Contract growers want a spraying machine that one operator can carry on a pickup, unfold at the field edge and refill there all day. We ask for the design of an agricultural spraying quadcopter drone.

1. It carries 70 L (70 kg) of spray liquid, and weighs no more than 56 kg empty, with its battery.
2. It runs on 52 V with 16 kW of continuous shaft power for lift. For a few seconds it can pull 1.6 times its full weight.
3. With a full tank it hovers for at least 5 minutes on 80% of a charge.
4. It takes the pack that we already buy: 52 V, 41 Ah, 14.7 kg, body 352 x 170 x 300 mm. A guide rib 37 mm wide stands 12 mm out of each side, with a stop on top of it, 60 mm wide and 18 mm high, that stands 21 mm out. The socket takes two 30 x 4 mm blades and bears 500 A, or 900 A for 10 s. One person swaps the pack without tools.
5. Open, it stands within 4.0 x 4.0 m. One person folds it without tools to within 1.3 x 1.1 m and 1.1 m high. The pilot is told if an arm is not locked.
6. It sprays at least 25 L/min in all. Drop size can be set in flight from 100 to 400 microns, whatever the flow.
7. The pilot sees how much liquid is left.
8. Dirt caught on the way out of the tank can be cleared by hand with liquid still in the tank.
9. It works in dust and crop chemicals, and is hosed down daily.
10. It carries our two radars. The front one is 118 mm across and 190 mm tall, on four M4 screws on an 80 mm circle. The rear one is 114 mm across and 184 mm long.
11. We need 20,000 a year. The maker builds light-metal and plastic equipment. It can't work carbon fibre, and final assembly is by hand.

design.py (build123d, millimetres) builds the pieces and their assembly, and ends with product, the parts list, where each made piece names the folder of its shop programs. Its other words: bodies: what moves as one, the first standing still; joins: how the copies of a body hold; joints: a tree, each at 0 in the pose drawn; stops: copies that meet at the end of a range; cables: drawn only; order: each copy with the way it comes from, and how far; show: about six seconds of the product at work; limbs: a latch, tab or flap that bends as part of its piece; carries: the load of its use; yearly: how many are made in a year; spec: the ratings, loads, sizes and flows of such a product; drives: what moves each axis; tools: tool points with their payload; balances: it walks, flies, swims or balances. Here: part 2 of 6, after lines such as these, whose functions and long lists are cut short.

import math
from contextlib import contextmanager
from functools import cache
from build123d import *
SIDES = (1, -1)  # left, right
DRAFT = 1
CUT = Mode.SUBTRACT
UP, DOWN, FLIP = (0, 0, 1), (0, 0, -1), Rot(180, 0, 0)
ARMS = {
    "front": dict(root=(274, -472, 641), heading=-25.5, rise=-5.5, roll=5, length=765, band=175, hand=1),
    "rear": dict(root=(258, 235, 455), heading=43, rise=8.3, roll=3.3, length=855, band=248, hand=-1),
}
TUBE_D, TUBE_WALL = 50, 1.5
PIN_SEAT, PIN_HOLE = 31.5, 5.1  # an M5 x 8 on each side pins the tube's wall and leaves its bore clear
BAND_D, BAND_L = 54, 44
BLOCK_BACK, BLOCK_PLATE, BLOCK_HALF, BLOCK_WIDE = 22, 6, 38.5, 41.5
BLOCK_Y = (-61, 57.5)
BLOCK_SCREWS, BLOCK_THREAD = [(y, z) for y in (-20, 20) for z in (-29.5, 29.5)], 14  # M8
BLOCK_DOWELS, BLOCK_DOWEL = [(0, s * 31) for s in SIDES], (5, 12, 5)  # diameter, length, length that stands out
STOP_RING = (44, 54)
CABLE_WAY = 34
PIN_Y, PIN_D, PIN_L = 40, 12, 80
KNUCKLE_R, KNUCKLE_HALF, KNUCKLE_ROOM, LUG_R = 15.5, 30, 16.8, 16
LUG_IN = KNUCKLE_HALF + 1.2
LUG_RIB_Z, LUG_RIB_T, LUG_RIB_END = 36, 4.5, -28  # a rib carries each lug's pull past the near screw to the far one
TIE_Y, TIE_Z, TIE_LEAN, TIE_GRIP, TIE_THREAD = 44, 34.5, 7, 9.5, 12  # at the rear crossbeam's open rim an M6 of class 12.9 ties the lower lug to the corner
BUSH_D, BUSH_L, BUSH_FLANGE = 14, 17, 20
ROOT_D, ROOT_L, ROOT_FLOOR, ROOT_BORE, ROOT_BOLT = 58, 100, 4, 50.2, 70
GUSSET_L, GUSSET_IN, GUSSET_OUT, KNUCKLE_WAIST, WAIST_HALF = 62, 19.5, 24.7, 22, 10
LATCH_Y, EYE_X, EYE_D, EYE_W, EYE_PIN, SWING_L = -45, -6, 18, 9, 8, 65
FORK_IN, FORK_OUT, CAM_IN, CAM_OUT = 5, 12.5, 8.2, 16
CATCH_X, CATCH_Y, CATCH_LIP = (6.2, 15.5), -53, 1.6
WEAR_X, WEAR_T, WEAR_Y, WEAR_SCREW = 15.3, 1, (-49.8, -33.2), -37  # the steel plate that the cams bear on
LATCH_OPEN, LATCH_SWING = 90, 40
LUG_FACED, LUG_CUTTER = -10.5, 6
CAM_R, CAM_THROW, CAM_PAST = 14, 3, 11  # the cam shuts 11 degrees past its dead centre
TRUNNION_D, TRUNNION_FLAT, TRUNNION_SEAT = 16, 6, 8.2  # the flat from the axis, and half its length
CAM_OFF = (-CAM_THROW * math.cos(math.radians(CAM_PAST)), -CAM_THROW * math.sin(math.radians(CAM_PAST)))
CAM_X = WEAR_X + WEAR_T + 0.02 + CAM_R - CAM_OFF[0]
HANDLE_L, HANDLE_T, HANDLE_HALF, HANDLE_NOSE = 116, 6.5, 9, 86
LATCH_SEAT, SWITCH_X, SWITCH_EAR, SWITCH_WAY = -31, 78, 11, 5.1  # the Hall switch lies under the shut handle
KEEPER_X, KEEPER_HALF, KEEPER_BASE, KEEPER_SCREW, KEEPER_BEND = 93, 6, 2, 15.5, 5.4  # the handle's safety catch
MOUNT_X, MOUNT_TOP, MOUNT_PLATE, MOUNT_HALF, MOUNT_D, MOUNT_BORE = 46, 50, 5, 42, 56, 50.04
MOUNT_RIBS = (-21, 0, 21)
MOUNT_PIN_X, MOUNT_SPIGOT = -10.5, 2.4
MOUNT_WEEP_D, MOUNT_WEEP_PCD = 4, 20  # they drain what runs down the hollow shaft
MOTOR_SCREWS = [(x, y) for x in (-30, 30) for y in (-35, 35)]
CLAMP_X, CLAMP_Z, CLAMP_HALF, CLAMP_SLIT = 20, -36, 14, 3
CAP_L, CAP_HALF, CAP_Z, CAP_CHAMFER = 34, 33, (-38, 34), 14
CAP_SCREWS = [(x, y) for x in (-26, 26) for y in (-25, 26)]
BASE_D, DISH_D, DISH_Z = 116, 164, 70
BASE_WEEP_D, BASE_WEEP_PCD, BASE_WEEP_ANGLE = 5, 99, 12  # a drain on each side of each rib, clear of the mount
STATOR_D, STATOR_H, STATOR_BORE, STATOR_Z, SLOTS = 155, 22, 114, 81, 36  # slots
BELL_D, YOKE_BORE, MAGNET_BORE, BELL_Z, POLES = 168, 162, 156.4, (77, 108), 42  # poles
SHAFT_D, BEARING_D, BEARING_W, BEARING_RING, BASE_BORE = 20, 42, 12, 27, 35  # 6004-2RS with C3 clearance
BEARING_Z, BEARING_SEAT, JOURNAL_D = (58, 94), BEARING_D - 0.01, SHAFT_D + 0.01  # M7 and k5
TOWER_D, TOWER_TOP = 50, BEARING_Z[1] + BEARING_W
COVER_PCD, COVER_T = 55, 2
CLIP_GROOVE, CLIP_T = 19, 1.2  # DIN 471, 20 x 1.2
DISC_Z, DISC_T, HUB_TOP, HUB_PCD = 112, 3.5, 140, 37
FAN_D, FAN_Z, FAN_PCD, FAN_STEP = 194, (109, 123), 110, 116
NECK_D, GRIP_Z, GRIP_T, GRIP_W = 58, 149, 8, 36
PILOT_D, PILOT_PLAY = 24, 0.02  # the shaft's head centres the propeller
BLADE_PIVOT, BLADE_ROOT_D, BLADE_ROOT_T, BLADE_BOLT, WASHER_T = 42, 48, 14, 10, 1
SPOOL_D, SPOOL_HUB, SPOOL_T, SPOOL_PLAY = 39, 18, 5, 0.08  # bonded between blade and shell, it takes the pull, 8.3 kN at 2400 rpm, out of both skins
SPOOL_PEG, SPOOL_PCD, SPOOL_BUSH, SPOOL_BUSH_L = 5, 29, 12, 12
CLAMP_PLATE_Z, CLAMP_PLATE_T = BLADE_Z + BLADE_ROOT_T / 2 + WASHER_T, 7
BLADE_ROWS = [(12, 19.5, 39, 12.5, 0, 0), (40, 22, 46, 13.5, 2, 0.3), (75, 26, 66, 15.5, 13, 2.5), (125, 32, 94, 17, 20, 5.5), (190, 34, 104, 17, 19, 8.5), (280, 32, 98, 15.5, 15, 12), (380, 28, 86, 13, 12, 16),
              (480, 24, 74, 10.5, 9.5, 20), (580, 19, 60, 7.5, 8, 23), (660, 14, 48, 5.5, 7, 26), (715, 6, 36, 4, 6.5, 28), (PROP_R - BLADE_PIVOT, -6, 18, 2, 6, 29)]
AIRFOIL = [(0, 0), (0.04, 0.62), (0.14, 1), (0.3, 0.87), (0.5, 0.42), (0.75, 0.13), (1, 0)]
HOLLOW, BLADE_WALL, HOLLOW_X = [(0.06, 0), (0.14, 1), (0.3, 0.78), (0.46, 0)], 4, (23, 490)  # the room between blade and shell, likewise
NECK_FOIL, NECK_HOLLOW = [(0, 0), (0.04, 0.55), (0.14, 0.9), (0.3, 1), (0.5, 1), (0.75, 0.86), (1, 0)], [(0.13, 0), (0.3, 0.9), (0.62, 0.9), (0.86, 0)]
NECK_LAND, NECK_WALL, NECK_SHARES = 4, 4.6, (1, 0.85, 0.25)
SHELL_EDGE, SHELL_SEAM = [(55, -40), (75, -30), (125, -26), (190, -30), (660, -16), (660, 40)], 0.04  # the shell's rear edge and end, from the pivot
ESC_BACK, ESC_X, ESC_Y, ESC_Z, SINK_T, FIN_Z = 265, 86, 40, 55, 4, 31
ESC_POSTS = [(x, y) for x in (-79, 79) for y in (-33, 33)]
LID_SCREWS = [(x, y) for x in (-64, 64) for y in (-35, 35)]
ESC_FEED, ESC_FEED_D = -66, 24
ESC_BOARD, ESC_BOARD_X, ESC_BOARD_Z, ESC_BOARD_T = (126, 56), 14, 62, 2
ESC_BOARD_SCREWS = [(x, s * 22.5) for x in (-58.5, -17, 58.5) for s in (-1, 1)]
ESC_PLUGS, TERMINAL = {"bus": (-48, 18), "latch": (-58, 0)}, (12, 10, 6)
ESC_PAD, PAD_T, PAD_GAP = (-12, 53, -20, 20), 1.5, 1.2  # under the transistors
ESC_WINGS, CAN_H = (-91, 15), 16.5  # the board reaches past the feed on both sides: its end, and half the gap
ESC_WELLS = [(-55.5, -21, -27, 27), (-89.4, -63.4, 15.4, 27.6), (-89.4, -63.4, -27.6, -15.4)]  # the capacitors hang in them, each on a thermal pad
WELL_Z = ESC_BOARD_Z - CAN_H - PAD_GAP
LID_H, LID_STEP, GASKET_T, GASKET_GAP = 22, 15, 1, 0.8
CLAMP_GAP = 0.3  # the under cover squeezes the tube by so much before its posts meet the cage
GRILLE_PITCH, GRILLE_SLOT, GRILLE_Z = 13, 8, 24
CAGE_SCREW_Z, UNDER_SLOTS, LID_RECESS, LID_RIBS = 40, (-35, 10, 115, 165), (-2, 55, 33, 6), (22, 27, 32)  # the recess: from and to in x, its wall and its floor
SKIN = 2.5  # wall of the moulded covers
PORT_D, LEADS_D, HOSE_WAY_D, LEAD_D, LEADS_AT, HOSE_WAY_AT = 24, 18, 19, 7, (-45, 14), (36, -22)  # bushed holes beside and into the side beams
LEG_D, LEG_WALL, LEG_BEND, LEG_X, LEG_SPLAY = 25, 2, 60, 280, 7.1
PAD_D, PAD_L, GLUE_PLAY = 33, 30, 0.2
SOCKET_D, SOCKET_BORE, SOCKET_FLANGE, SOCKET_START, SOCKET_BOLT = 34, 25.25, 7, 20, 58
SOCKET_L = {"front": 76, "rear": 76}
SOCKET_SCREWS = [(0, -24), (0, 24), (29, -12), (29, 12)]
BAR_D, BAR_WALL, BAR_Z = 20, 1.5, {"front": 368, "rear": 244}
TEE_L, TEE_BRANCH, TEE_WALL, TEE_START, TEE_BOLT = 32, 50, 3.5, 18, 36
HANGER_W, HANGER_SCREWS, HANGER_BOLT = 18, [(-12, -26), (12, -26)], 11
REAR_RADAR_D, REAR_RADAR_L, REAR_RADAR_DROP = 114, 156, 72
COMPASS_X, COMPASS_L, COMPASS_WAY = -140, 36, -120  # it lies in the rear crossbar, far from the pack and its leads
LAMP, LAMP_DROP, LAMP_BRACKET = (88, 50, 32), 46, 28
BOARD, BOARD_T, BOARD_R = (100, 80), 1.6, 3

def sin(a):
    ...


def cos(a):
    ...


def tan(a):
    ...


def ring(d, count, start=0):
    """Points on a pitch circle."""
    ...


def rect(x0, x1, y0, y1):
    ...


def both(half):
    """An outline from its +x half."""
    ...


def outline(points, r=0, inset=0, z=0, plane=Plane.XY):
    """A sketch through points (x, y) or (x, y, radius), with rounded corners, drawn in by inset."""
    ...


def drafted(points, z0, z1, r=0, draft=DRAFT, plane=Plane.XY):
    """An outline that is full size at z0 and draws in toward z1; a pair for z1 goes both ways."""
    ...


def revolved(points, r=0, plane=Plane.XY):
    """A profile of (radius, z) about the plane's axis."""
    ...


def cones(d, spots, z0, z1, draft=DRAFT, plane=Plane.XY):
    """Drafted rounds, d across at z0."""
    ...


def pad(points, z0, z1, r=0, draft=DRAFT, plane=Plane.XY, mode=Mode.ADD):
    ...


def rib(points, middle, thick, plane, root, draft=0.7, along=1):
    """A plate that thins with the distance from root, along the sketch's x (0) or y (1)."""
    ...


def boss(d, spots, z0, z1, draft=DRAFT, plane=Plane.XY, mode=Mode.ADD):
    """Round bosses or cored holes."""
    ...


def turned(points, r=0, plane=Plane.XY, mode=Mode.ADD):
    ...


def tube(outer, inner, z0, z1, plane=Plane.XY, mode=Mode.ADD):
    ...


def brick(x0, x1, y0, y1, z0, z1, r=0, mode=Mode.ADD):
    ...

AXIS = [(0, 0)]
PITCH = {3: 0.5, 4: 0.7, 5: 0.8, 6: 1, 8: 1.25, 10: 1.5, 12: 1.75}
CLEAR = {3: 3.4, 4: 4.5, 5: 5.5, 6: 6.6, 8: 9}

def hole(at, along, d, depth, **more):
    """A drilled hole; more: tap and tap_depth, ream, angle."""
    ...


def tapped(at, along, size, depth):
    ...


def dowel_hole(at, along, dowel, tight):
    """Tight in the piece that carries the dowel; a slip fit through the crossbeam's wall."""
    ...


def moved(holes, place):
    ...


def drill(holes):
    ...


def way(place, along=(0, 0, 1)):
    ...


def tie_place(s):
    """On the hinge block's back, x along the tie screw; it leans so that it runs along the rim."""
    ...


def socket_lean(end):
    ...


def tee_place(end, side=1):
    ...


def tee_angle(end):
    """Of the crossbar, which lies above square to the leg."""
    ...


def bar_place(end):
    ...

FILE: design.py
def socket_holes(end):
    """z runs up the leg; the flange lies slanted on the frame."""
    flange = moved([tapped((x, y, 0), (0, 0, -1), 5, SOCKET_FLANGE + 2) for x, y in SOCKET_SCREWS], Rot(0, socket_lean(end), 0))
    return [*flange, hole((0, 0, -SOCKET_L[end]), (0, 0, 1), SOCKET_BORE, SOCKET_L[end] - SOCKET_START), hole((0, SOCKET_D / 2 + 1, -SOCKET_BOLT), (0, -1, 0), CLEAR[5], SOCKET_D + 3)]


def leg_socket(end, cast):
    lean, length = socket_lean(end), SOCKET_L[end]
    top = Plane(Rot(0, lean, 0))
    plan = [(x * cos(lean), y) for x, y in ((-24, -15), (-4, -33), (42, -22), (42, 22), (-4, 33), (-24, 15))]
    with BuildPart() as socket:
        pad(plan, 30, -45, 7, DRAFT)
        split(bisect_by=top.offset(-SOCKET_FLANGE), keep=Keep.TOP)
        turned([(0, 20), (SOCKET_D / 2 + 1, 20), (SOCKET_D / 2 - 0.7, -length), (0, -length)])
        pad(rect(-5.5, 5.5, -SOCKET_D / 2 - 1.7, SOCKET_D / 2 + 1.7), 10, -SOCKET_BOLT - 8, 0, 0.6)  # seats for the cross bolt
        rib([(10, 0), (30, 0), (29, -19), (14, -length + 20), (10, -length + 20)], 0, 4.4, Plane.XZ, 0)
        split(bisect_by=top, keep=Keep.BOTTOM)
        boss(SOCKET_BORE - 0.4, AXIS, -length, -SOCKET_START - 0.3, 0.7, mode=CUT)
        boss(29, AXIS, 20, -SOCKET_START + 3, 1.5, mode=CUT)  # cored from above
        boss(20, AXIS, -SOCKET_START - 1, -SOCKET_START + 4, mode=CUT)
        if not cast:
            drill(socket_holes(end))
    return socket.part


def make_front_socket(cast=False):
    return leg_socket("front", cast)


def make_rear_socket(cast=False):
    return leg_socket("rear", cast)


def branch_plane(end):
    return Plane((0, 0, 0), (0, 1, 0), (cos(tee_angle(end)), 0, -sin(tee_angle(end))))


def branch_core(end):
    """Drawn square to the leg, it leaves stock for the slanted drill."""
    near, far = (-x * tan(tee_angle(end)) for x in (TEE_START, TEE_BRANCH + 1))
    return cones(BAR_D - 0.6 - abs(far - near), [(0, (near + far) / 2)], TEE_BRANCH + 2, 8, 0.6, Plane.YZ)[0]


def leg_core(end):
    return cones(LEG_D + 0.2, AXIS, 0, end, -0.6)[0]


def tee_holes(end):
    branch = branch_plane(end)
    return [hole(branch.z_dir * TEE_BRANCH, -branch.z_dir, BAR_D + 0.25, TEE_BRANCH - TEE_START), hole(branch.from_local_coords((15, 0, TEE_BOLT)), (0, -1, 0), CLEAR[5], 31)]


def tee(end, cast):
    branch, legs, bars = branch_plane(end), LEG_D / 2 + TEE_WALL, BAR_D / 2 + TEE_WALL
    cross = (TEE_BOLT * cos(tee_angle(end)), -TEE_BOLT * sin(tee_angle(end)))
    with BuildPart() as part:
        boss(2 * legs + 0.6, AXIS, 0, (-TEE_L, TEE_L), 0.6)
        boss(2 * bars, AXIS, 0, TEE_BRANCH, 0, branch)
        boss(11, [(0, -20)], 0, (-legs - 1, legs + 1), DRAFT, Plane.XZ)
        boss(11, [cross], 0, (-bars - 1, bars + 1), DRAFT, Plane.XZ)
        pad([(10, -24), (34, -8), (34, 8), (10, 26)], 0, (-1.5, 1.5), 0, 3, Plane.XZ)  # web
        add([leg_core((-TEE_L - 1, TEE_L + 1)), branch_core(end)], mode=CUT)
        boss(CLEAR[5], [(0, -20)], 0, (-20, 20), -0.6, Plane.XZ, CUT)
        if not cast:
            drill(tee_holes(end))
    return part.part


def make_front_tee(cast=False):
    return tee("front", cast)


def make_rear_tee(cast=False):
    return tee("rear", cast)


def bar_half(end):
    return tee_place(end).position.X - TEE_START


def bar_holes(end):
    reach = tee_place(end).position.X - TEE_BOLT
    holes = [hole((BAR_D / 2, 0, s * reach), (-1, 0, 0), CLEAR[5], BAR_D + 1) for s in SIDES]
    if end == "rear":
        hangers = [hole((s * (REAR_RADAR_L / 2 + HANGER_BOLT), BAR_D / 2, 0), (0, -1, 0), CLEAR[4], BAR_D + 1) for s in SIDES]
        holes += moved([*hangers, hole((COMPASS_WAY, 0, BAR_D / 2), DOWN, LEAD_D, 4)], bar_place(end).inverse() * Pos(bar_place(end).position))
    return holes


def crossbar(end):
    with BuildPart() as bar:
        tube(BAR_D, BAR_D - 2 * BAR_WALL, -bar_half(end), bar_half(end))
        drill(bar_holes(end))
    return bar.part


def make_front_crossbar():
    return crossbar("front")


def make_rear_crossbar():
    return crossbar("rear")


def make_foot_pad():
    with BuildPart() as sleeve:
        tube(PAD_D, LEG_D + GLUE_PLAY, -PAD_L / 2, PAD_L / 2)
    return sleeve.part


HANGER_HOLES = [hole((BAR_D / 2 + 4, 0, HANGER_BOLT), (-1, 0, 0), CLEAR[4], BAR_D + 9)]


def make_radar_hanger(cast=False):
    with BuildPart() as hanger:
        pad([(-11, 0), (-20, -22), (-20, -33), (20, -33), (20, -22), (11, 0)], 0, 4, 3)
        boss(BAR_D + 7.6, AXIS, 0, HANGER_W)
        pad(rect(-BAR_D / 2 - 4.3, BAR_D / 2 + 4.3, -5, 5), 0, HANGER_W - 1)
        boss(BAR_D + 0.1, AXIS, 0, HANGER_W + 1, -0.6, mode=CUT)
        boss(CLEAR[4], HANGER_SCREWS, -1, 5, 0, mode=CUT)
        if not cast:
            drill(HANGER_HOLES)
    return hanger.part


LAMP_HOLES = [hole((x, y, s * 16), (-1, 0, 0), CLEAR[4], depth) for s in SIDES for x, y, depth in ((5.5, 22, 12), (5, -LAMP_DROP, 5))]


def make_lamp_bracket(cast=False):
    """A slit collar on the front crossbar; x points to the rear, y up."""
    ends = (-LAMP_BRACKET, LAMP_BRACKET)
    with BuildPart() as bracket:
        boss(BAR_D + 8, AXIS, 0, ends, 0.6)
        pad(rect(-5.5, 5.5, 8, 38), 0, ends, 1.5, 0.6)
        pad(rect(1, 5, -LAMP_DROP - 12, -8), 0, ends, 1, 0.6)
        boss(BAR_D, AXIS, 0, (-LAMP_BRACKET - 1, LAMP_BRACKET + 1), -0.6, mode=CUT)
        pad(rect(-1.5, 1.5, 5, 40), 0, (-LAMP_BRACKET - 1, LAMP_BRACKET + 1), 0, -0.6, mode=CUT)
        if not cast:
            drill(LAMP_HOLES)
    return bracket.part


# ---------------------------------------------------------------- fold hinge and latch

STOCK = 0.4  # on cast faces that are machined
BLOCK_HOLES = [*(tapped((-BLOCK_BACK, y, z), (1, 0, 0), 8, BLOCK_THREAD + 2.5) for y, z in BLOCK_SCREWS),
               *(hole(tie_place(s).position, way(tie_place(s), (1, 0, 0)), 6 - PITCH[6], TIE_THREAD + 2, tap=6, tap_depth=TIE_THREAD) for s in SIDES),
               hole((0, PIN_Y, PIN_L / 2), (0, 0, -1), PIN_D - 0.3, PIN_L + 3, ream=PIN_D + 0.03),
               hole((EYE_X, LATCH_Y, FORK_OUT), (0, 0, -1), EYE_PIN - 0.3, 2 * FORK_OUT + 3, ream=EYE_PIN + 0.03),
               *(dowel_hole((-BLOCK_BACK, y, z), (1, 0, 0), BLOCK_DOWEL, True) for y, z in BLOCK_DOWELS)]


LUG_PASS = (PIN_Y - BUSH_FLANGE / 2 - 0.5, PIN_Y + LUG_R + 5)  # of the cutter that faces the lugs


def lug_cores():
    """They core the thick root of each lug from the back"""
    return [drafted(rect(PIN_Y - 13.5, PIN_Y - 3, s * TIE_Z - 1.8, s * TIE_Z + 1.8), -BLOCK_BACK, 7 - BLOCK_BACK, 1.6, 3, Plane.YZ) for s in SIDES]


def make_hinge_block(cast=False):
    """Bolted to the crossbeam: a stop ring, two ribbed lugs for the pin, and a fork with a stop for the swing bolt."""
    back, face, (y0, y1) = -BLOCK_BACK, BLOCK_PLATE - BLOCK_BACK, BLOCK_Y
    lug = lambda x, y, r: [(x + r, y - r + 0.1, r - 0.2), (x + r, y + r - 0.1, r - 0.2)]
    flank = lambda t: (EYE_X + t * cos(LATCH_SWING) - 4 * sin(LATCH_SWING), LATCH_Y - t * sin(LATCH_SWING) - 4 * cos(LATCH_SWING))
    with BuildPart() as block:
        edge = [(y0, 16), (-32, BLOCK_HALF), (4, BLOCK_HALF), (20, BLOCK_WIDE), (y1, BLOCK_WIDE, 3)]
        pad([*((y, -z, *r) for y, z, *r in edge), *edge[::-1]], back, face, 5, 1.5, Plane.YZ)
        boss(STOP_RING[1] + 0.6, AXIS, face - 1, 0, 1.5, Plane.YZ)
        boss(16.4, BLOCK_SCREWS, face - 1, back + BLOCK_THREAD, 1.5, Plane.YZ)
        for y, z in BLOCK_SCREWS:
            web = Plane(Vector(), (0, y, z), (1, 0, 0))  # ties each boss to the ring
            pad(rect(STOP_RING[1] / 2 - 2, math.hypot(y, z) - 4, -4.8, 4.8), face - 1, back + BLOCK_THREAD, 0, 1.5, web)
        boss(10, BLOCK_DOWELS, face - 1, -9, 2, Plane.YZ)
        for deep, half in ((KNUCKLE_ROOM, LUG_IN + 1), (KNUCKLE_ROOM + 0.8, WAIST_HALF + 2)):  # room for the knuckle, and for the land of its gate
            pad([(-deep, y1 + 1), (-deep, PIN_Y - KNUCKLE_ROOM, KNUCKLE_ROOM - 0.5), (1, PIN_Y - KNUCKLE_ROOM - 0.3), (1, y1 + 1)], -half, half, 0, 0, mode=CUT)
        for s in SIDES:
            rib([(face - 1, PIN_Y - LUG_R - 2), *lug(0, PIN_Y, LUG_R), (face - 1, PIN_Y + LUG_R + 0.4)], s * (PIN_L / 2 - 4.6), 9.3, Plane.XY, face - 1, 0.6, 0)
            rib([(face - 1, LUG_RIB_END - 1), (face + 1, LUG_RIB_END), (LUG_R - 2.5, PIN_Y - 6), (face - 1, PIN_Y)], s * LUG_RIB_Z, LUG_RIB_T, Plane.XY, face - 1, 0.6, 0)
            fork = [(face - 1, LATCH_Y - EYE_D / 2 - 0.6), *lug(EYE_X, LATCH_Y, EYE_D / 2)[:1], (EYE_X + EYE_D / 2, LATCH_Y + 5), (-3, -23.5), (face - 1, -23)]
            rib(fork, s * (FORK_IN + FORK_OUT) / 2, FORK_OUT - FORK_IN, Plane.XY, face - 1, 0.7, 0)
        rib([(face - 1, LATCH_Y - EYE_D / 2 - 0.2), flank(10), flank(16), (face - 1, y0 + 1.5)], 0, 2 * FORK_OUT - 1, Plane.XY, face - 1, 1, 0)
        boss(STOP_RING[0], AXIS, 0, face, 2, Plane.YZ, CUT)
        boss(CABLE_WAY + 0.4, AXIS, face, back - 1, 2, Plane.YZ, CUT)
        boss(6.4, BLOCK_SCREWS, back, back + BLOCK_THREAD, 1.5, Plane.YZ, CUT)
        add(lug_cores(), mode=CUT)
        if not cast:
            for s in SIDES:
                pad(rect(LUG_PASS[0] - LUG_CUTTER / 2, LUG_PASS[1] + LUG_CUTTER / 2, s * LUG_IN, s * (LUG_IN - LUG_CUTTER)), LUG_FACED, LUG_R + 1, LUG_CUTTER / 2, 0, Plane.YZ, CUT)
            drill(BLOCK_HOLES)
    return block.part


ROOT_HOLES = [hole((0, PIN_Y, KNUCKLE_HALF), (0, 0, -1), BUSH_D - 0.25, 2 * KNUCKLE_HALF + 3, ream=BUSH_D),
              *(tapped((ROOT_BOLT, 0, s * PIN_SEAT), (0, 0, -s), 5, 9) for s in SIDES),
              tapped((CATCH_X[0], WEAR_SCREW, 0), (1, 0, 0), 3, 10.5),
              hole((SWITCH_X, LATCH_SEAT, 0), (0, 1, 0), SWITCH_WAY, 8),
              *(tapped((x, LATCH_SEAT, z), (0, 1, 0), 3, 7.5) for x, z in ((SWITCH_X - SWITCH_EAR, 0), (KEEPER_X, KEEPER_SCREW), (KEEPER_X, -KEEPER_SCREW)))]
WEAR_ROOM = rect(WEAR_Y[0] - 0.2, WEAR_Y[1] + 0.2, -CAM_OUT - 2, CAM_OUT + 2)


def catch_slot():
    return drafted(rect(CATCH_Y - 2, LATCH_Y + 4.2, -FORK_IN, FORK_IN), CATCH_X[0] - 1, CATCH_X[1] + 3, 0, 1, Plane.YZ)


def gusset_pocket(half):
    return drafted(rect(10, PIN_Y + KNUCKLE_R + 4, -half, half), ROOT_L, 0, 0, 0.7, Plane.YZ)

def make_arm_root(cast=False):
    """The tube's socket, with the latch's catch at one side and the hinge knuckle on two gussets at the other; each eye is full round over the length of its bush."""
    x0, x1 = CATCH_X
    with BuildPart() as root:
        pad([(0.5, 10), (GUSSET_L, 10), (GUSSET_L, 17, 3), (24, PIN_Y - 2, 20), (11, PIN_Y + 11), (0.5, PIN_Y + 11)], 0, (-GUSSET_OUT, GUSSET_OUT), 0, 0.6)
        add(gusset_pocket(GUSSET_IN), mode=CUT)
        boss(2 * KNUCKLE_R, [(0, PIN_Y)], 0, (-KNUCKLE_HALF, KNUCKLE_HALF), 0.6)
        add(gusset_pocket(WAIST_HALF), mode=CUT)
        boss(ROOT_D + 1, AXIS, 0, ROOT_L, 0.6, Plane.YZ)
        boss(KNUCKLE_WAIST, [(0, PIN_Y)], -WAIST_HALF, WAIST_HALF, 0)
        brick(0, 4, STOP_RING[0] / 2, PIN_Y, -GUSSET_IN, GUSSET_IN)
        pad(rect(-6.4, -0.2, PIN_Y + 9, PIN_Y + KNUCKLE_R + 0.1), 0, (-11, 11), 0, 0.6)  # land for the gate
        pad([(x0, -16), (x1 + 14, -16), (x1 + 14, -23), (x1, -30), (x1, CATCH_Y + 3), (x1 + CATCH_LIP, CATCH_Y + 1), (x1 + CATCH_LIP, CATCH_Y), (x0, CATCH_Y)], 0, (-CAM_OUT - 1, CAM_OUT + 1), 0, 0.6)
        add(catch_slot(), mode=CUT)
        pad(WEAR_ROOM, WEAR_X, x1 + 1, 0, 0, Plane.YZ, CUT)
        boss(12, [(ROOT_BOLT, 0)], 0, (-PIN_SEAT, PIN_SEAT))
        pad(rect(SWITCH_X - SWITCH_EAR - 5, KEEPER_X, LATCH_SEAT, -26), 0, (-6.5, 6.5), 0, 0.55)  # seats of the switch and the keeper
        pad(rect(KEEPER_X - KEEPER_HALF, KEEPER_X + KEEPER_HALF, LATCH_SEAT, -20), 0, (-KEEPER_SCREW - 3.5, KEEPER_SCREW + 3.5), 0, 0.55)
        boss(BUSH_D - 1.3, [(0, PIN_Y)], 0, (-KNUCKLE_HALF - 1, KNUCKLE_HALF + 1), -0.6, mode=CUT)
        boss(ROOT_BORE - 0.2, AXIS, ROOT_L, ROOT_FLOOR, 0.55, Plane.YZ, CUT)
        boss(STOP_RING[0], AXIS, 0, ROOT_FLOOR + 1, 2, Plane.YZ, CUT)
        if not cast:
            boss(ROOT_BORE, AXIS, ROOT_FLOOR, ROOT_L, 0, Plane.YZ, CUT)
            drill(ROOT_HOLES)
    return root.part


MAGNET_SEAT = (SWITCH_X - CAM_X, CAM_OFF[1] + HANDLE_T / 2, 0)
HANDLE_HOLES = [hole((0, 0, CAM_OUT + 1), (0, 0, -1), TRUNNION_D - 0.25, 2 * CAM_OUT + 4, ream=TRUNNION_D + 0.03), hole(MAGNET_SEAT, (0, -1, 0), 5.1, 3, angle=180)]


def handle_slot():
    """Room for the swing bolt, its springs and its nut; open, the handle stops on the bolt's shank."""
    return [drafted(rect(-20, x, -CAM_IN - 0.3, CAM_IN + 0.3), -16, y, 0, 0.7, Plane.XZ) for x, y in ((4.4, 18), (27.5, 8.3))]


def make_latch_handle(cast=False):
    """A forked lever whose two cams bear on the catch; shut, its nose rests on the tube."""
    (x, y), gap = CAM_OFF, -LATCH_Y - TUBE_D / 2
    edge = [(-20, CAM_OUT), (34, CAM_OUT), (52, HANDLE_HALF), (80, HANDLE_HALF), (HANDLE_L, 5, 4)]
    plan = [*((p[0], -p[1], *p[2:]) for p in edge), *edge[::-1]]
    side = [(x, y - 13), (29, y - 12.2), (44, y - HANDLE_T / 2), (HANDLE_L + 1, y - HANDLE_T / 2), (HANDLE_L + 1, y + HANDLE_T / 2), (36, y + HANDLE_T / 2), (x, y + 13)]
    with BuildPart() as handle:
        boss(2 * CAM_R, [CAM_OFF], -CAM_OUT - 1, CAM_OUT + 1, 0)
        pad(side, -CAM_OUT - 1, CAM_OUT + 1, 0, 0)
        pad(plan, -y, (-16, 16), 0, 1, Plane.XZ, Mode.INTERSECT)
        boss(7, [(HANDLE_NOSE, 0)], 0, -gap, 2, Plane.XZ)
        add(handle_slot(), mode=CUT)
        for s in SIDES:
            pad(rect(30.5, 41, s * 1.5, s * 10), 14, 2.5, 1.5, 2, Plane.XZ, CUT)  # cored between ribs
        if not cast:
            drill(HANDLE_HOLES)
    return handle.part


TRUNNION_HOLES = [hole((TRUNNION_FLAT, 0, 0), (-1, 0, 0), 8.2, TRUNNION_D)]


def make_latch_trunnion():
    """The handle turns on it, and it slides on the swing bolt against the disc springs. With the handle open, the nut stands clear of the cams"""
    with BuildPart() as trunnion:
        boss(TRUNNION_D, AXIS, -CAM_OUT, CAM_OUT, 0)
        brick(TRUNNION_FLAT, TRUNNION_D, -TRUNNION_D, TRUNNION_D, -TRUNNION_SEAT, TRUNNION_SEAT, mode=CUT)
        drill(TRUNNION_HOLES)
    return trunnion.part


WEAR_OUTLINE = [(y, s * z) for s in SIDES for y, z in ((LATCH_Y + 4.2, FORK_IN), (WEAR_Y[0], FORK_IN), (WEAR_Y[0], CAM_OUT + 0.5), (WEAR_Y[1], CAM_OUT + 0.5))[::s]]


def make_wear_plate():
    """Drawn flat: its x is the hinge's y."""
    with BuildPart() as plate:
        extrude(outline(WEAR_OUTLINE, 1), WEAR_T)
        boss(CLEAR[3], [(WEAR_SCREW, 0)], -1, WEAR_T + 1, 0, mode=CUT)
    return plate.part


KEEPER_ROOT, KEEPER_TIP, KEEPER_FACE = LATCH_SEAT - KEEPER_BASE, -57, HANDLE_HALF + 0.3
KEEPER_HOLES = [hole((KEEPER_X, KEEPER_ROOT, s * KEEPER_SCREW), (0, 1, 0), CLEAR[3], KEEPER_BASE + 1) for s in SIDES]


def make_latch_keeper(cast=False):
    """Its tongue clicks over the shut handle, and a thumb pushes it aside"""
    z, half, barb = KEEPER_FACE, KEEPER_SCREW + 3.5, LATCH_Y + CAM_OFF[1] - HANDLE_T / 2 - 0.2
    seat = LATCH_SEAT + half * tan(0.55)
    section = [(seat, -half), (LATCH_SEAT, 0), (seat, half), (KEEPER_ROOT, half), (KEEPER_ROOT, z + 1.3, 0.8), (KEEPER_TIP, z + 1.3, 0.5), (KEEPER_TIP, z, 0.5), (barb - 4.5, z), (barb - 0.6, z - 1.2), (barb, z - 1.2), (barb, z),
               (KEEPER_ROOT, z, 0.8), (KEEPER_ROOT, -half)]
    with BuildPart() as keeper:
        pad(section, KEEPER_X, (KEEPER_X - KEEPER_HALF, KEEPER_X + KEEPER_HALF), 0, 0.55, Plane.YZ)
        if not cast:
            drill(KEEPER_HOLES)
    return keeper.part


def tube_length(end):
    return ARMS[end]["length"] + MOUNT_X - ROOT_FLOOR


def tube_holes(end):
    """x runs from the floor of the root's socket; with a hole for the latch switch on each side, the tube serves either hand."""
    tip, r = ARMS[end]["length"] - ROOT_FLOOR, TUBE_D / 2
    pins = [hole(at, along, PIN_HOLE, 4) for s in SIDES for at, along in (((ROOT_BOLT - ROOT_FLOOR, 0, s * r), (0, 0, -s)), ((tip + MOUNT_PIN_X, s * r, 0), (0, -s, 0)))]
    return [*pins, hole((tip - ESC_BACK + ESC_FEED, 0, r), DOWN, ESC_FEED_D, 8), *(hole((SWITCH_X - ROOT_FLOOR, s * r, 0), (0, -s, 0), SWITCH_WAY, 4) for s in SIDES)]


def arm_tube(end):
    with BuildPart() as arm:
        tube(TUBE_D, TUBE_D - 2 * TUBE_WALL, 0, tube_length(end), Plane.YZ)
        drill(tube_holes(end))
    return arm.part


def make_front_tube():
    return arm_tube("front")


def make_rear_tube():
    return arm_tube("rear")


def make_arm_band():
    with BuildPart() as band:
        tube(BAND_D, TUBE_D + GLUE_PLAY, -BAND_L / 2, BAND_L / 2, Plane.YZ)
    return band.part


# ---------------------------------------------------------------- motor mount

MOUNT_HOLES = [*(hole((x, y, MOUNT_TOP), (0, 0, -1), CLEAR[6], MOUNT_PLATE + 2) for x, y in MOTOR_SCREWS),
               *(tapped((MOUNT_X, y, z), (-1, 0, 0), 3, 5.5) for y, z in CAP_SCREWS), *(tapped((MOUNT_PIN_X, s * PIN_SEAT, 0), (0, -s, 0), 5, 9) for s in SIDES),
               *(hole((x, y, MOUNT_TOP), DOWN, MOUNT_WEEP_D, MOUNT_PLATE + 2) for x, y in ring(MOUNT_WEEP_PCD, 2, 45))]


CLAMP_SCREWS = [(s * CLAMP_X, CLAMP_Z) for s in SIDES]


def mount_core(side):
    """Half of the bore and of the slit, drawn out along the tube."""
    end = side * (MOUNT_X + 1)
    r = MOUNT_BORE / 2
    bore = revolved([(0, 0), (r - 0.48, 0), (r - 0.06, side * (MOUNT_X - 2)), (r + 0.8, end), (0, end)], plane=Plane.YZ)
    return [bore, drafted(rect(-CLAMP_SLIT / 2, CLAMP_SLIT / 2, -50, -20), 0, end, 0, -0.55, Plane.YZ)]


def make_motor_mount(cast=False):
    """A slit clamp on the tube's end, clocked by a screw in each side and ribbed up to the motor's seat."""
    r, under = MOUNT_D / 2, MOUNT_TOP - MOUNT_PLATE
    upper = [(35, -20), (MOUNT_HALF - 2, under + 1)]
    with BuildPart() as mount:
        boss(MOUNT_D, AXIS, -MOUNT_X, MOUNT_X, 0, Plane.YZ)
        pad(rect(-MOUNT_X - 2, MOUNT_X + 2, under - 0.4, MOUNT_TOP + 2), 0, (-MOUNT_HALF, MOUNT_HALF), 0, 0.6, Plane.XZ)
        brick(-MOUNT_X, MOUNT_X, -2, 2, r - 2, under + 1)
        for x in MOUNT_RIBS:
            rib(both([(6, -28.2), (31, -26), *upper]), x, 4, Plane.YZ, 0, along=0)
        for s in SIDES:
            rib(both([(0.01, -42), (CLAMP_HALF, -41), (32, -29), *upper]), s * MOUNT_X, 9, Plane.YZ, 0, along=0)
        pad(rect(-MOUNT_X - 1, MOUNT_X + 1, CLAMP_Z - 7, -r + 2), 0, (-6.5, 6.5), 0, 0.6, Plane.XZ)
        boss(13, CLAMP_SCREWS, 0, (-CLAMP_HALF, CLAMP_HALF), DRAFT, Plane.XZ)
        brick(-MOUNT_X, MOUNT_X, -50, 50, -50, MOUNT_TOP, mode=Mode.INTERSECT)
        boss(12, [(MOUNT_PIN_X, 0)], 0, (-PIN_SEAT, PIN_SEAT), DRAFT, Plane.XZ)
        turned([(14.2, MOUNT_TOP), (BASE_BORE / 2 - 0.05, MOUNT_TOP), (BASE_BORE / 2 - 0.1, MOUNT_TOP + MOUNT_SPIGOT - 0.5), (BASE_BORE / 2 - 0.6, MOUNT_TOP + MOUNT_SPIGOT), (14.4, MOUNT_TOP + MOUNT_SPIGOT)])  # centres the motor
        for s in SIDES:
            add(mount_core(s), mode=CUT)
        boss(CLEAR[5], CLAMP_SCREWS, 0, (-CLAMP_HALF - 1, CLAMP_HALF + 1), -DRAFT, Plane.XZ, CUT)
        if not cast:
            boss(MOUNT_BORE, AXIS, -MOUNT_X - 1, MOUNT_X + 1, 0, Plane.YZ, CUT)
            drill(MOUNT_HOLES)
    return mount.part


def cap_skin(inset=0):
    (y0, y1), c = CAP_Z, CAP_CHAMFER
    plan = both([(CAP_HALF - c, y0), (CAP_HALF, y0 + c - 4), (CAP_HALF, y1 - 5), (CAP_HALF - 5, y1)])
    return Solid.make_loft([outline(plan, 8, inset + more, z).outer_wire() for more, z in ((0, 0), (1, CAP_L - 7 - inset / 3), (5 - inset / 3, CAP_L - inset))], ruled=True)


def cap_notch():
    """For the atomizer's hose and lead; it drains the tube too."""
    return drafted(rect(-12.5, 12.5, CAP_Z[0] - 2, CAP_Z[0] + 8), 0, 23, 0, 3)


def make_mount_cap():
    """Closes the tube and takes knocks; z points out along the arm, y up."""
    with BuildPart() as cap:
        add(cap_skin())
        add(cap_skin(SKIN), mode=CUT)
        add([post & cap_skin(SKIN / 2) for post in cones(11, CAP_SCREWS, 0, CAP_L, -0.6)])
        boss(6, CAP_SCREWS, 3, CAP_L + 1, -0.6, mode=CUT)
        boss(CLEAR[3], CAP_SCREWS, -1, 4, 0, mode=CUT)
        add(cap_notch(), mode=CUT)
    return cap.part


# ---------------------------------------------------------------- rotor motor

BASE_HOLES = [*(tapped((x, y, MOUNT_TOP), (0, 0, 1), 6, 16) for x, y in MOTOR_SCREWS), *(tapped((x, y, TOWER_TOP), (0, 0, -1), 3, 8) for x, y in ring(COVER_PCD, 4))]
BASE_TOP = STATOR_Z + STATOR_H


def make_motor_base(cast=False):
    """Stator seat and bearing tower on a vented dish."""
    z, r, seat, extra = MOUNT_TOP, BASE_D / 2, STATOR_BORE / 2, STOCK * cast
    with BuildPart() as base:
        turned([(0, z), (r - 1, z), (r, DISH_Z - 3), (DISH_D / 2 - 0.2, DISH_Z), (DISH_D / 2, DISH_Z + 3), (DISH_D / 2 - 0.1, BELL_Z[0] - 1), (DISH_D / 2 - 2.4, BELL_Z[0] - 1), (DISH_D / 2 - 2.5, DISH_Z + 3),
                (r + 2.3, DISH_Z + 3), (r + 2, STATOR_Z + extra), (seat + 0.8, STATOR_Z + extra), (seat + 0.3, BASE_TOP),
                (seat - 3, BASE_TOP), (seat - 4.2, z + 3.5), (TOWER_D / 2 + 0.9, z + 3.5), (TOWER_D / 2 - 0.3, TOWER_TOP + extra), (0, TOWER_TOP + extra)])
        with PolarLocations(0, 4):
            pad(rect(TOWER_D / 2 - 2, seat - 2, -2, 2), z + 3, STATOR_Z + 12)
            pad([(22, -4.3), (COVER_PCD / 2 + 4.3, -4.3, 4), (COVER_PCD / 2 + 4.3, 4.3, 4), (22, 4.3)], z + 3, TOWER_TOP + extra, 0, 0.8)
        boss(12, MOTOR_SCREWS, z + 3, z + 14, 2)
        for x, y in MOTOR_SCREWS:
            pad(rect(math.hypot(x, y) + 2, seat - 2, -3.5, 3.5), z + 3, z + 13.5, 0, 2, Plane(Rot(0, 0, math.degrees(math.atan2(y, x)))))
        boss(4.6, MOTOR_SCREWS, z + 14, z - 1, 1.5, mode=CUT)
        boss(BASE_WEEP_D, [at for s in SIDES for at in ring(BASE_WEEP_PCD, 4, s * BASE_WEEP_ANGLE)], z + 4, z - 1, 5, mode=CUT)
        with PolarLocations(0, 12):
            pad(rect(r + 6, DISH_D / 2 - 5, -13, 13), DISH_Z + 3, DISH_Z - 4, 4, 3, mode=CUT)  # cooling air and phase leads
        boss(BEARING_D - 0.5, AXIS, TOWER_TOP + 1, BEARING_Z[0] + STOCK, 0.8, mode=CUT)
        boss(BASE_BORE - 0.5, AXIS, BEARING_Z[0] + 1, z + 3, 2, mode=CUT)  # the skin under it is the gate
        if not cast:
            boss(BASE_BORE, AXIS, z - 1, BEARING_Z[0] + 1, 0, mode=CUT)
            boss(BEARING_SEAT, AXIS, BEARING_Z[0], TOWER_TOP + 1, 0, mode=CUT)
            turned([(0, TOWER_TOP - 0.5), (BEARING_SEAT / 2, TOWER_TOP - 0.5), (BEARING_SEAT / 2 + 0.5, TOWER_TOP), (0, TOWER_TOP)], mode=CUT)
            turned([(seat, STATOR_Z), (r + 4, STATOR_Z), (r + 4, BASE_TOP), (seat - 0.5, BASE_TOP), (seat, BASE_TOP - 0.5)], mode=CUT)
            drill(BASE_HOLES)
    return base.part


SPACER_L = BEARING_Z[1] - BEARING_Z[0] - BEARING_W
SPACER, INNER_SPACER = (BEARING_D - 0.1, 37), (25, SHAFT_D + 0.2)  # outside, bore


def make_bearing_spacer():
    return make_ring(*SPACER, 0, SPACER_L)


def make_inner_spacer():
    """Backs the upper inner ring, so that the shaft is not pressed in through the balls"""
    return make_ring(*INNER_SPACER, 0, SPACER_L)


COVER_D, COVER_BORE = 66, 36


def make_bearing_cover():
    with BuildPart() as cover:
        tube(COVER_D, COVER_BORE, 0, COVER_T)
        boss(CLEAR[3], ring(COVER_PCD, 4), -1, COVER_T + 1, 0, mode=CUT)
    return cover.part


SHAFT_Z, SHAFT_HEAD, SHAFT_BORE, SHAFT_TIGHT = (BEARING_Z[0] - 5, GRIP_Z + GRIP_T - 1), PILOT_D - PILOT_PLAY, 14, 0.025
SHAFT_RELIEF = (SHAFT_D - 0.2, BEARING_Z[0] + BEARING_W + 1, BEARING_Z[1] - 1)  # diameter, from and to


def make_motor_shaft():
    (z0, z1), r, groove = SHAFT_Z, JOURNAL_D / 2, BEARING_Z[0] - CLIP_T - 0.1
    with BuildPart() as shaft:
        turned([(SHAFT_BORE / 2, z0), (r - 0.5, z0), (r, z0 + 0.5), (r, groove), (CLIP_GROOVE / 2, groove), (CLIP_GROOVE / 2, BEARING_Z[0]), (r, BEARING_Z[0]), (r, HUB_TOP),
                (SHAFT_HEAD / 2, HUB_TOP), (SHAFT_HEAD / 2, z1 - 1), (SHAFT_HEAD / 2 - 1, z1), (SHAFT_BORE / 2, z1)])
        tube(SHAFT_HEAD, *SHAFT_RELIEF, mode=CUT)
    return shaft.part


HUB_HOLES = [*(tapped((x, y, HUB_TOP), (0, 0, -1), 6, 17) for x, y in ring(HUB_PCD, 4, 45)), *(tapped((x, y, DISC_Z + DISC_T + 4), (0, 0, -1), 3, 9) for x, y in ring(FAN_PCD, 6))]


def make_rotor_hub(cast=False):
    """The bell's spoked top: the magnet ring is bonded to its rim, the propeller screwed to its boss."""
    top, spigot, r = DISC_Z + DISC_T, YOKE_BORE / 2 - 0.03, BELL_D / 2
    shoulder, foot = BELL_Z[1] - STOCK * cast, TOWER_TOP - STOCK * cast
    with BuildPart() as hub:
        turned([(0, foot), (BEARING_RING / 2, foot), (BEARING_RING / 2 + 0.5, DISC_Z), (spigot - 3.3, DISC_Z), (spigot - 3, BELL_Z[1] - 3.5), (spigot + 0.3, BELL_Z[1] - 3.5), (spigot + 0.5, shoulder), (r, shoulder),
                (r - 0.3, top), (15.2, top), (14.5, HUB_TOP), (0, HUB_TOP)])
        boss(11.6, ring(HUB_PCD, 4, 45), top - 1, HUB_TOP)
        with PolarLocations(0, 6):
            pad(rect(NECK_D / 2 + 2, spigot - 6, -2, 2), top - 1, top + 3.5, 0, 2)
            pad([(34, 9), (74, 9), (75 * cos(30), 75 * sin(30)), (74 * cos(60) + 9 * sin(60), 74 * sin(60) - 9 * cos(60)), (34 * cos(60) + 9 * sin(60), 34 * sin(60) - 9 * cos(60))], top + 0.1, DISC_Z - 1, 4, 3, mode=CUT)
        boss(8, ring(FAN_PCD, 6), top - 1, top + 4, 3)
        boss(4.9, ring(HUB_PCD, 4, 45), HUB_TOP, DISC_Z - 1, mode=CUT)
        boss(SHAFT_D - 0.5, AXIS, TOWER_TOP - 1, HUB_TOP - 3, 0.8, mode=CUT)  # the skin over it is the gate
        if not cast:
            boss(SHAFT_D - SHAFT_TIGHT, AXIS, TOWER_TOP - 1, HUB_TOP + 1, 0, mode=CUT)
            tube(BELL_D + 2, 2 * spigot, BELL_Z[1] - 4, BELL_Z[1], mode=CUT)
            drill(HUB_HOLES)
    return hub.part


def make_cooling_cover():
    """A radial fan that draws air up through the windings and keeps rain out."""
    (z0, z1), r, seat = FAN_Z, FAN_D / 2, DISC_Z + DISC_T + 4
    with BuildPart() as cover:
        turned([(NECK_D / 2 + 1, z1), (r - 0.2, z1, 3), (r, FAN_STEP), (r - 2.4, FAN_STEP), (r - 2.6, z0), (r - 4.4, z0), (r - 4.6, z1 - 2, 1), (NECK_D / 2 + 1, z1 - 2)])
        with PolarLocations(0, 18, 10):
            pad(rect(58, r - 3.8, -0.8, 0.8), z1 - 1, DISC_Z + DISC_T + 0.8)
        boss(8, ring(FAN_PCD, 6), z1 - 1, seat)
        boss(CLEAR[3], ring(FAN_PCD, 6), seat - 1, z1 + 1, 0, mode=CUT)
    return cover.part


# ---------------------------------------------------------------- propeller

PIVOTS = [(s * BLADE_PIVOT, 0) for s in SIDES]
GRIP_PLAN = rect(-BLADE_PIVOT - GRIP_W / 2, BLADE_PIVOT + GRIP_W / 2, -GRIP_W / 2, GRIP_W / 2)


def pivot_holes(z):
    return [hole((x, y, z), (0, 0, -1), BLADE_BOLT - 0.3, GRIP_T + 3, ream=BLADE_BOLT + 0.03) for x, y in PIVOTS]


BLADE_HUB_HOLES = [*pivot_holes(GRIP_Z + GRIP_T), hole((0, 0, GRIP_Z + GRIP_T), DOWN, PILOT_D - 0.5, GRIP_T + 2, ream=PILOT_D)]


def make_blade_hub(cast=False):
    """The lower jaw of the blade clamp, on a neck that covers the rotor's boss."""
    top, r, foot = GRIP_Z + GRIP_T, NECK_D / 2, FAN_Z[1] - 3
    with BuildPart() as hub:
        pad(GRIP_PLAN, top, GRIP_Z, 13)
        turned([(0, top), (r + 0.9, top), (r + 0.2, foot), (r - 2, foot), (r - 2.8, top - 4), (0, top - 4)])
        boss(PILOT_D - 1.4, AXIS, top + 0.1, GRIP_Z - 1, 1.5, mode=CUT)
        boss(12, ring(HUB_PCD, 4, 45), top, (HUB_TOP, CLAMP_PLATE_Z), 1.5)
        boss(CLEAR[6], ring(HUB_PCD, 4, 45), top, (HUB_TOP - 1, CLAMP_PLATE_Z + 1), -DRAFT, mode=CUT)
        boss(BLADE_BOLT - 0.8, PIVOTS, top, GRIP_Z - 1, 1.5, mode=CUT)
        if not cast:
            drill(BLADE_HUB_HOLES)
    return hub.part


def make_blade_clamp(cast=False):
    """The upper jaw, with a domed crown."""
    with BuildPart() as clamp:
        pad(GRIP_PLAN, 0, CLAMP_PLATE_T, 13, 3)
        turned([(0, 0), (NECK_D / 2, 0), (NECK_D / 2 - 1.5, 17, 7), (7, 18), (0, 18)])
        turned([(0, 0), (10.5, 0), (10, 14, 2), (0, 14)], mode=CUT)
        boss(10, ring(39, 4), 0, 13, 3, mode=CUT)
        boss(11, ring(HUB_PCD, 4, 45), CLAMP_PLATE_T, 20, -2, mode=CUT)
        boss(CLEAR[6], ring(HUB_PCD, 4, 45), -1, CLAMP_PLATE_T + 1, -DRAFT, mode=CUT)
        boss(BLADE_BOLT - 0.8, PIVOTS, CLAMP_PLATE_T + 0.1, -1, 1.5, mode=CUT)
        if not cast:
            drill(pivot_holes(CLAMP_PLATE_T))
    return clamp.part


def on_blade(row, hand, share, up=0):
    """A point this share of the chord behind the leading edge, and this far over the camber line."""
    x, lead, chord, _, pitch, rise = row
    y, camber = lead - share * chord, 0.04 * chord * min(pitch / 6, 1)
    return Vector(x, hand * y, rise + y * tan(pitch) + camber * (4 * share * (1 - share) - 0.7) + up)


def blade_line(spots):
    return Edge.make_spline(spots, parameters=list(range(len(spots))))


def blade_section(row, hand, shape, thick, land):
    upper, lower = ([on_blade(row, hand, t, s * (land + (thick / 2 - land) * share)) for t, share in shape] for s in SIDES)
    return Wire([blade_line(upper), Edge.make_line(upper[-1], lower[-1]), blade_line(lower[::-1]), Edge.make_line(lower[0], upper[0])])


def blade_loft(hand, wing, neck, thickness, land):
    """Through all rows, from the neck's section into the wing's; thickness and land depend on the neck's share."""
    sections = []
    for row, share in zip(BLADE_ROWS, [*NECK_SHARES, *[0] * len(BLADE_ROWS)]):
        shape = [[a + share * (b - a) for a, b in zip(*pair)] for pair in zip(wing, neck)]
        sections.append(blade_section(row, hand, shape, thickness(row[3], share), land(share)))
    return Solid.make_loft(sections)


def under_camber(hand, up=0):
    """All that lies under the blade's camber surface, which runs level round the root."""
    def section(row):
        line, out, down = [on_blade(row, hand, t, up) for t, _ in AIRFOIL], Vector(0, hand * 200, 0), Vector(0, 0, -200)
        corners = [line[-1], line[-1] - out, line[-1] - out + down, line[0] + out + down, line[0] + out, line[0]]
        return Wire([blade_line(line), *(Edge.make_line(a, b) for a, b in zip(corners, corners[1:]))])

    sections = [section(row) for row in BLADE_ROWS]
    return [Solid.make_loft(sections), Solid.extrude(Face(sections[0]), (-99, 0, 0)), Solid.extrude(Face(sections[-1]), (99, 0, 0))]


def spool(play, half):
    """A hub with a flange round its middle; pegs of blade and shell key into the flange's holes."""
    hub, rim, face = (size / 2 + play for size in (SPOOL_HUB, SPOOL_D, SPOOL_T))
    upper = [(rim - face * tan(2), face, 1), (hub, face, 1), (hub - (half - face) * tan(0.6), half), (0, half)]
    return revolved([*((r, -z, *more) for r, z, *more in reversed(upper)), (rim, 0), *upper]) - cones(SPOOL_PEG - 2 * play, ring(SPOOL_PCD, 4, 45), 0, (-half, half), -2)


SPOOL_HALF, SPOOL_FLAT = BLADE_ROOT_T / 2 - 0.2, SPOOL_D / 2 - 0.4
SPOOL_HOLES = [hole((0, 0, SPOOL_HALF), DOWN, SPOOL_BUSH - 0.3, BLADE_ROOT_T + 2, ream=SPOOL_BUSH)]


def make_root_spool(cast=False):
    with BuildPart() as insert:
        add(spool(0, SPOOL_HALF))
        brick(SPOOL_FLAT, SPOOL_D, -SPOOL_D, SPOOL_D, -SPOOL_T, SPOOL_T, mode=CUT)  # land for the gate
        boss(SPOOL_BUSH - 1.2, AXIS, 0, (-BLADE_ROOT_T, BLADE_ROOT_T), -2, mode=CUT)
        if not cast:
            drill(SPOOL_HOLES)
    return insert.part


def blade_rooms(hand):
    """The hollow along the span, which begins in a round nose, and the spool's bed."""
    first, last = HOLLOW_X
    span = blade_loft(hand, HOLLOW, NECK_HOLLOW, lambda thick, share: max(thick - 2 * (BLADE_WALL + share * (NECK_WALL - BLADE_WALL)), 2), lambda share: 1)
    plan = [(first, -12, 8), (first + 60, -50), (last, -50), (last, 50), (first + 60, 50), (first, 12, 8)]
    return [span & Solid.extrude(outline(plan, z=-100), (0, 0, 200)), spool(SPOOL_PLAY, BLADE_ROOT_T / 2 + 1)]


def shell_room(hand, play):
    """Under the camber surface: the root, and the front of the blade."""
    plan = [(-40, hand * 40), (-40, -hand * 40), *((x + play, hand * (y - play)) for x, y in SHELL_EDGE)]
    span, root, _ = under_camber(hand, play)
    return (span + root) & Solid.extrude(outline(plan, z=-40), (0, 0, 120))


def whole_blade(hand):
    r, half = BLADE_ROOT_D / 2, BLADE_ROOT_T / 2
    add(blade_loft(hand, AIRFOIL, NECK_FOIL, lambda thick, share: thick, lambda share: max(share * NECK_LAND, 0.45)))
    turned([(0, -half), (SPOOL_D / 2 - 1, -half), (r - 0.1, 1.4 - half), (r, 0), (r - 0.1, half - 1.4), (SPOOL_D / 2 - 1, half), (0, half)])
    add(blade_rooms(hand), mode=CUT)


def blade(hand):
    """The back, tail and tip, with a rebate that locates the shell."""
    with BuildPart() as wing:
        whole_blade(hand)
        add(shell_room(hand, SHELL_SEAM), mode=CUT)
    return wing.part


def blade_shell(hand):
    """Closes the blade from below, and has half of the root, so that the pivot bolt holds both."""
    with BuildPart() as shell:
        whole_blade(hand)
        add(shell_room(hand, 0), mode=Mode.INTERSECT)
    return shell.part


def make_ccw_blade():
    return blade(1)


def make_cw_blade():
    return blade(-1)


def make_ccw_shell():
    return blade_shell(1)


def make_cw_shell():
    return blade_shell(-1)


# ---------------------------------------------------------------- speed controller

ESC_PLAN = rect(-ESC_X, ESC_X, -ESC_Y, ESC_Y)
SINK_TOP = ESC_Z + SINK_T
ESC_BOARD_AT = [(x + ESC_BOARD_X, y) for x, y in ESC_BOARD_SCREWS]
CAGE_WALL = ESC_Y - CAGE_SCREW_Z * tan(0.7)
CAGE_HOLES = [hole((x, math.copysign(CAGE_WALL, y), CAGE_SCREW_Z), (0, -y, 0), CLEAR[3], 4) for x, y in LID_SCREWS]
SINK_HOLES = [*(tapped((x, y, SINK_TOP), DOWN, 3, SINK_T + 3) for x, y in LID_SCREWS), *(tapped((x, y, ESC_BOARD_Z), DOWN, 3, 7) for x, y in ESC_BOARD_AT),
              *(tapped((x, y, ESC_Z - 8), UP, 4, 8) for x, y in ESC_POSTS), *(tapped((x, math.copysign(CAGE_WALL - 3, y), CAGE_SCREW_Z), (0, -y, 0), 3, 9.5) for x, y in LID_SCREWS)]


def cage_room():
    return [drafted(rect(-ESC_X + 3, ESC_X - 3, -ESC_Y + 3, ESC_Y - 3), 0, ESC_Z, 3, 0.7), *cones(TUBE_D, AXIS, -ESC_X - 1, ESC_X + 1, 0, Plane.YZ)]

def make_controller_cage(cast=False):
    """Sits astride the tube and shields the fins; air passes through the grille on each side."""
    with BuildPart() as cage:
        pad(ESC_PLAN, 0, ESC_Z, 6, 0.7)
        add(cage_room(), mode=CUT)
        boss(9.3, ESC_POSTS, 0, ESC_Z - 8, -0.6)
        boss(9.2, ESC_POSTS, ESC_Z + 1, ESC_Z - 8, mode=CUT)
        boss(CLEAR[4], ESC_POSTS, ESC_Z / 2, (-1, ESC_Z - 7), -0.6, mode=CUT)
        for spots, z in (([(GRILLE_PITCH * k, 0) for k in range(-4, 5)], GRILLE_Z), ([(x, 0) for x, y in LID_SCREWS if y > 0], CAGE_SCREW_Z + 6)):
            with Locations(*spots):
                pad(both([(GRILLE_SLOT / 2, z, 2), (GRILLE_SLOT / 2 + 0.4, ESC_Z + 1)]), -ESC_Y - 1, ESC_Y + 1, 0, 0, Plane.XZ, CUT)
        if not cast:
            drill(CAGE_HOLES)
    return cage.part


UNDER_END = ESC_BACK - MOUNT_X - 1


def under_skin(inset=0):
    r = TUBE_D / 2
    trough = Solid.extrude(outline(both([(12, -r - 3.5), (r + 3, -13), (r + 3.7, 4)]), 0, inset, -ESC_X - 1, Plane.YZ), (ESC_X + UNDER_END + 2, 0, 0))
    return trough & drafted(rect(-ESC_X + 0.5 + inset, UNDER_END - inset, -ESC_Y, ESC_Y), 0 if inset else -2 * CLAMP_GAP, -r - 5, 0, 1.5)


def under_slots():
    """They drain the trough."""
    return [drafted(rect(x - 9, x + 9, s * 17, s * 21), -TUBE_D / 2 - 5, -12, 1.8) for x in UNDER_SLOTS for s in SIDES]


def make_under_cover():
    """The cage's lower half, drawn out along the tube as far as the motor mount."""
    with BuildPart() as cover:
        add(under_skin())
        pad(ESC_PLAN, -2 * CLAMP_GAP, -3.6, 6)
        boss(10, ESC_POSTS, -2 * CLAMP_GAP, (-6, -CLAMP_GAP))
        add(under_skin(SKIN), mode=CUT)
        boss(TUBE_D, AXIS, -ESC_X - 1, UNDER_END + 1, 0, Plane.YZ, CUT)
        boss(CLEAR[4], ESC_POSTS, -9, 1, 0, mode=CUT)
        add(under_slots(), mode=CUT)
    return cover.part


def on_board(box, more=0):
    x0, x1, y0, y1 = box
    return rect(x0 + ESC_BOARD_X - more, x1 + ESC_BOARD_X + more, y0 - more, y1 + more)


def make_heat_sink(cast=False):
    with BuildPart() as sink:
        pad(ESC_PLAN, SINK_TOP, ESC_Z, 6, 2)
        with Locations(*((x, 0) for x in range(-35, 56, 9))):
            pad(rect(-1.7, 1.7, -ESC_Y + 4, ESC_Y - 4), ESC_Z + 1, FIN_Z, 0, 2)
        for well in ESC_WELLS:
            pad(on_board(well, 2.3), ESC_Z + 1, WELL_Z - 2.3, 3.6, 2)
        boss(5.8, LID_SCREWS, ESC_Z + 1, ESC_Z - 8, 2)
        for x, y in LID_SCREWS:
            pad(rect(x - 3.4, x + 3.4, math.copysign(28.6, y), math.copysign(CAGE_WALL - 2.9, y)), ESC_Z + 1, CAGE_SCREW_Z - 4.5, 0, 0.55)  # lugs for the cage
        boss(8.6, ESC_POSTS, ESC_Z + 1, ESC_Z - 8, 2)
        pad(on_board(ESC_PAD), SINK_TOP - 1, ESC_BOARD_Z - PAD_GAP, 3, 3)
        boss(7.4, ESC_BOARD_AT, SINK_TOP - 1, (ESC_Z - 4.5, ESC_BOARD_Z), 3)
        for well in ESC_WELLS:
            pad(on_board(well), ESC_BOARD_Z, WELL_Z, 1.4, 2, mode=CUT)
        boss(ESC_FEED_D, [(ESC_FEED, 0)], SINK_TOP, ESC_Z - 1, 3, mode=CUT)
        if not cast:
            drill(SINK_HOLES)
    return sink.part


def lid_skin(inset=0):
    x0, x1, wall, floor = LID_RECESS
    crown = rect(-ESC_X + 14 + inset, ESC_X - 3 - inset, -ESC_Y + 10 + inset, ESC_Y - 10 - inset)
    recesses = [drafted(rect(x0 - inset, x1 + inset, s * (wall - inset), s * (ESC_Y + 9)), floor - inset, LID_H, 2 + inset, -3) for s in SIDES]
    return [drafted(rect(-ESC_X + inset, ESC_X - inset, -ESC_Y + inset, ESC_Y - inset), 0, LID_STEP - inset, 6 - inset, 3) - recesses, drafted(crown, LID_STEP - inset - 1, LID_H - inset, 5 - inset, 10)]


PHASE_NOTCH = both([(17, -1), (16, 12.3, 2)])


def make_controller_lid():
    """z from the gasket. The phase leads leave through a grommet at the outer end."""
    with BuildPart() as lid:
        add(lid_skin())
        with Locations(*((0, s * y) for y in LID_RIBS for s in SIDES)):
            pad(rect(ESC_X - 2, ESC_X + 1.5, -1, 1), 0, LID_STEP - 2, 0, 1.5)
        add(lid_skin(2), mode=CUT)
        boss(8, LID_SCREWS, LID_STEP - 1, 0, 1.5)
        boss(CLEAR[3], LID_SCREWS, -1, LID_STEP + 1, -DRAFT, mode=CUT)
        pad(PHASE_NOTCH, ESC_X - 4, ESC_X + 1, 0, 0, Plane.YZ, CUT)
    return lid.part


GASKET_WINDOW = rect(-ESC_X + 5, ESC_X - 5, -ESC_Y + 11, ESC_Y - 11)


def make_lid_gasket():
    with BuildPart() as gasket:
        extrude(outline(ESC_PLAN, 6), GASKET_T)
        extrude(outline(GASKET_WINDOW, 3), GASKET_T, mode=CUT)
        boss(CLEAR[3], LID_SCREWS, -1, 2, 0, mode=CUT)
    return gasket.part


def board_plan(size, wings=None):
    w, h = (v / 2 for v in size)
    half = [(w, h), (wings[0], h), wings, (-w, wings[1])] if wings else [(w, h), (-w, h)]
    return [*half, *((x, -y) for x, y in reversed(half))]


def bare_board(plan, screws, thickness):
    with BuildPart() as board:
        pad(plan, 0, thickness, BOARD_R, 0)
        if screws:
            boss(3.2, screws, -1, 3, 0, mode=CUT)
    return board.part


def make_controller_board():
    return bare_board(board_plan(ESC_BOARD, ESC_WINGS), ESC_BOARD_SCREWS, ESC_BOARD_T)


TERMINAL_HOLES = [tapped((0, 0, TERMINAL[2]), DOWN, 5, TERMINAL[2] + 2)]


def make_terminal_block():
    """Soldered to the controller's board; a lug is screwed onto it"""
    w, d, h = TERMINAL
    with BuildPart() as block:
        brick(-w / 2, w / 2, -d / 2, d / 2, 0, h)
        drill(TERMINAL_HOLES)
    return block.part
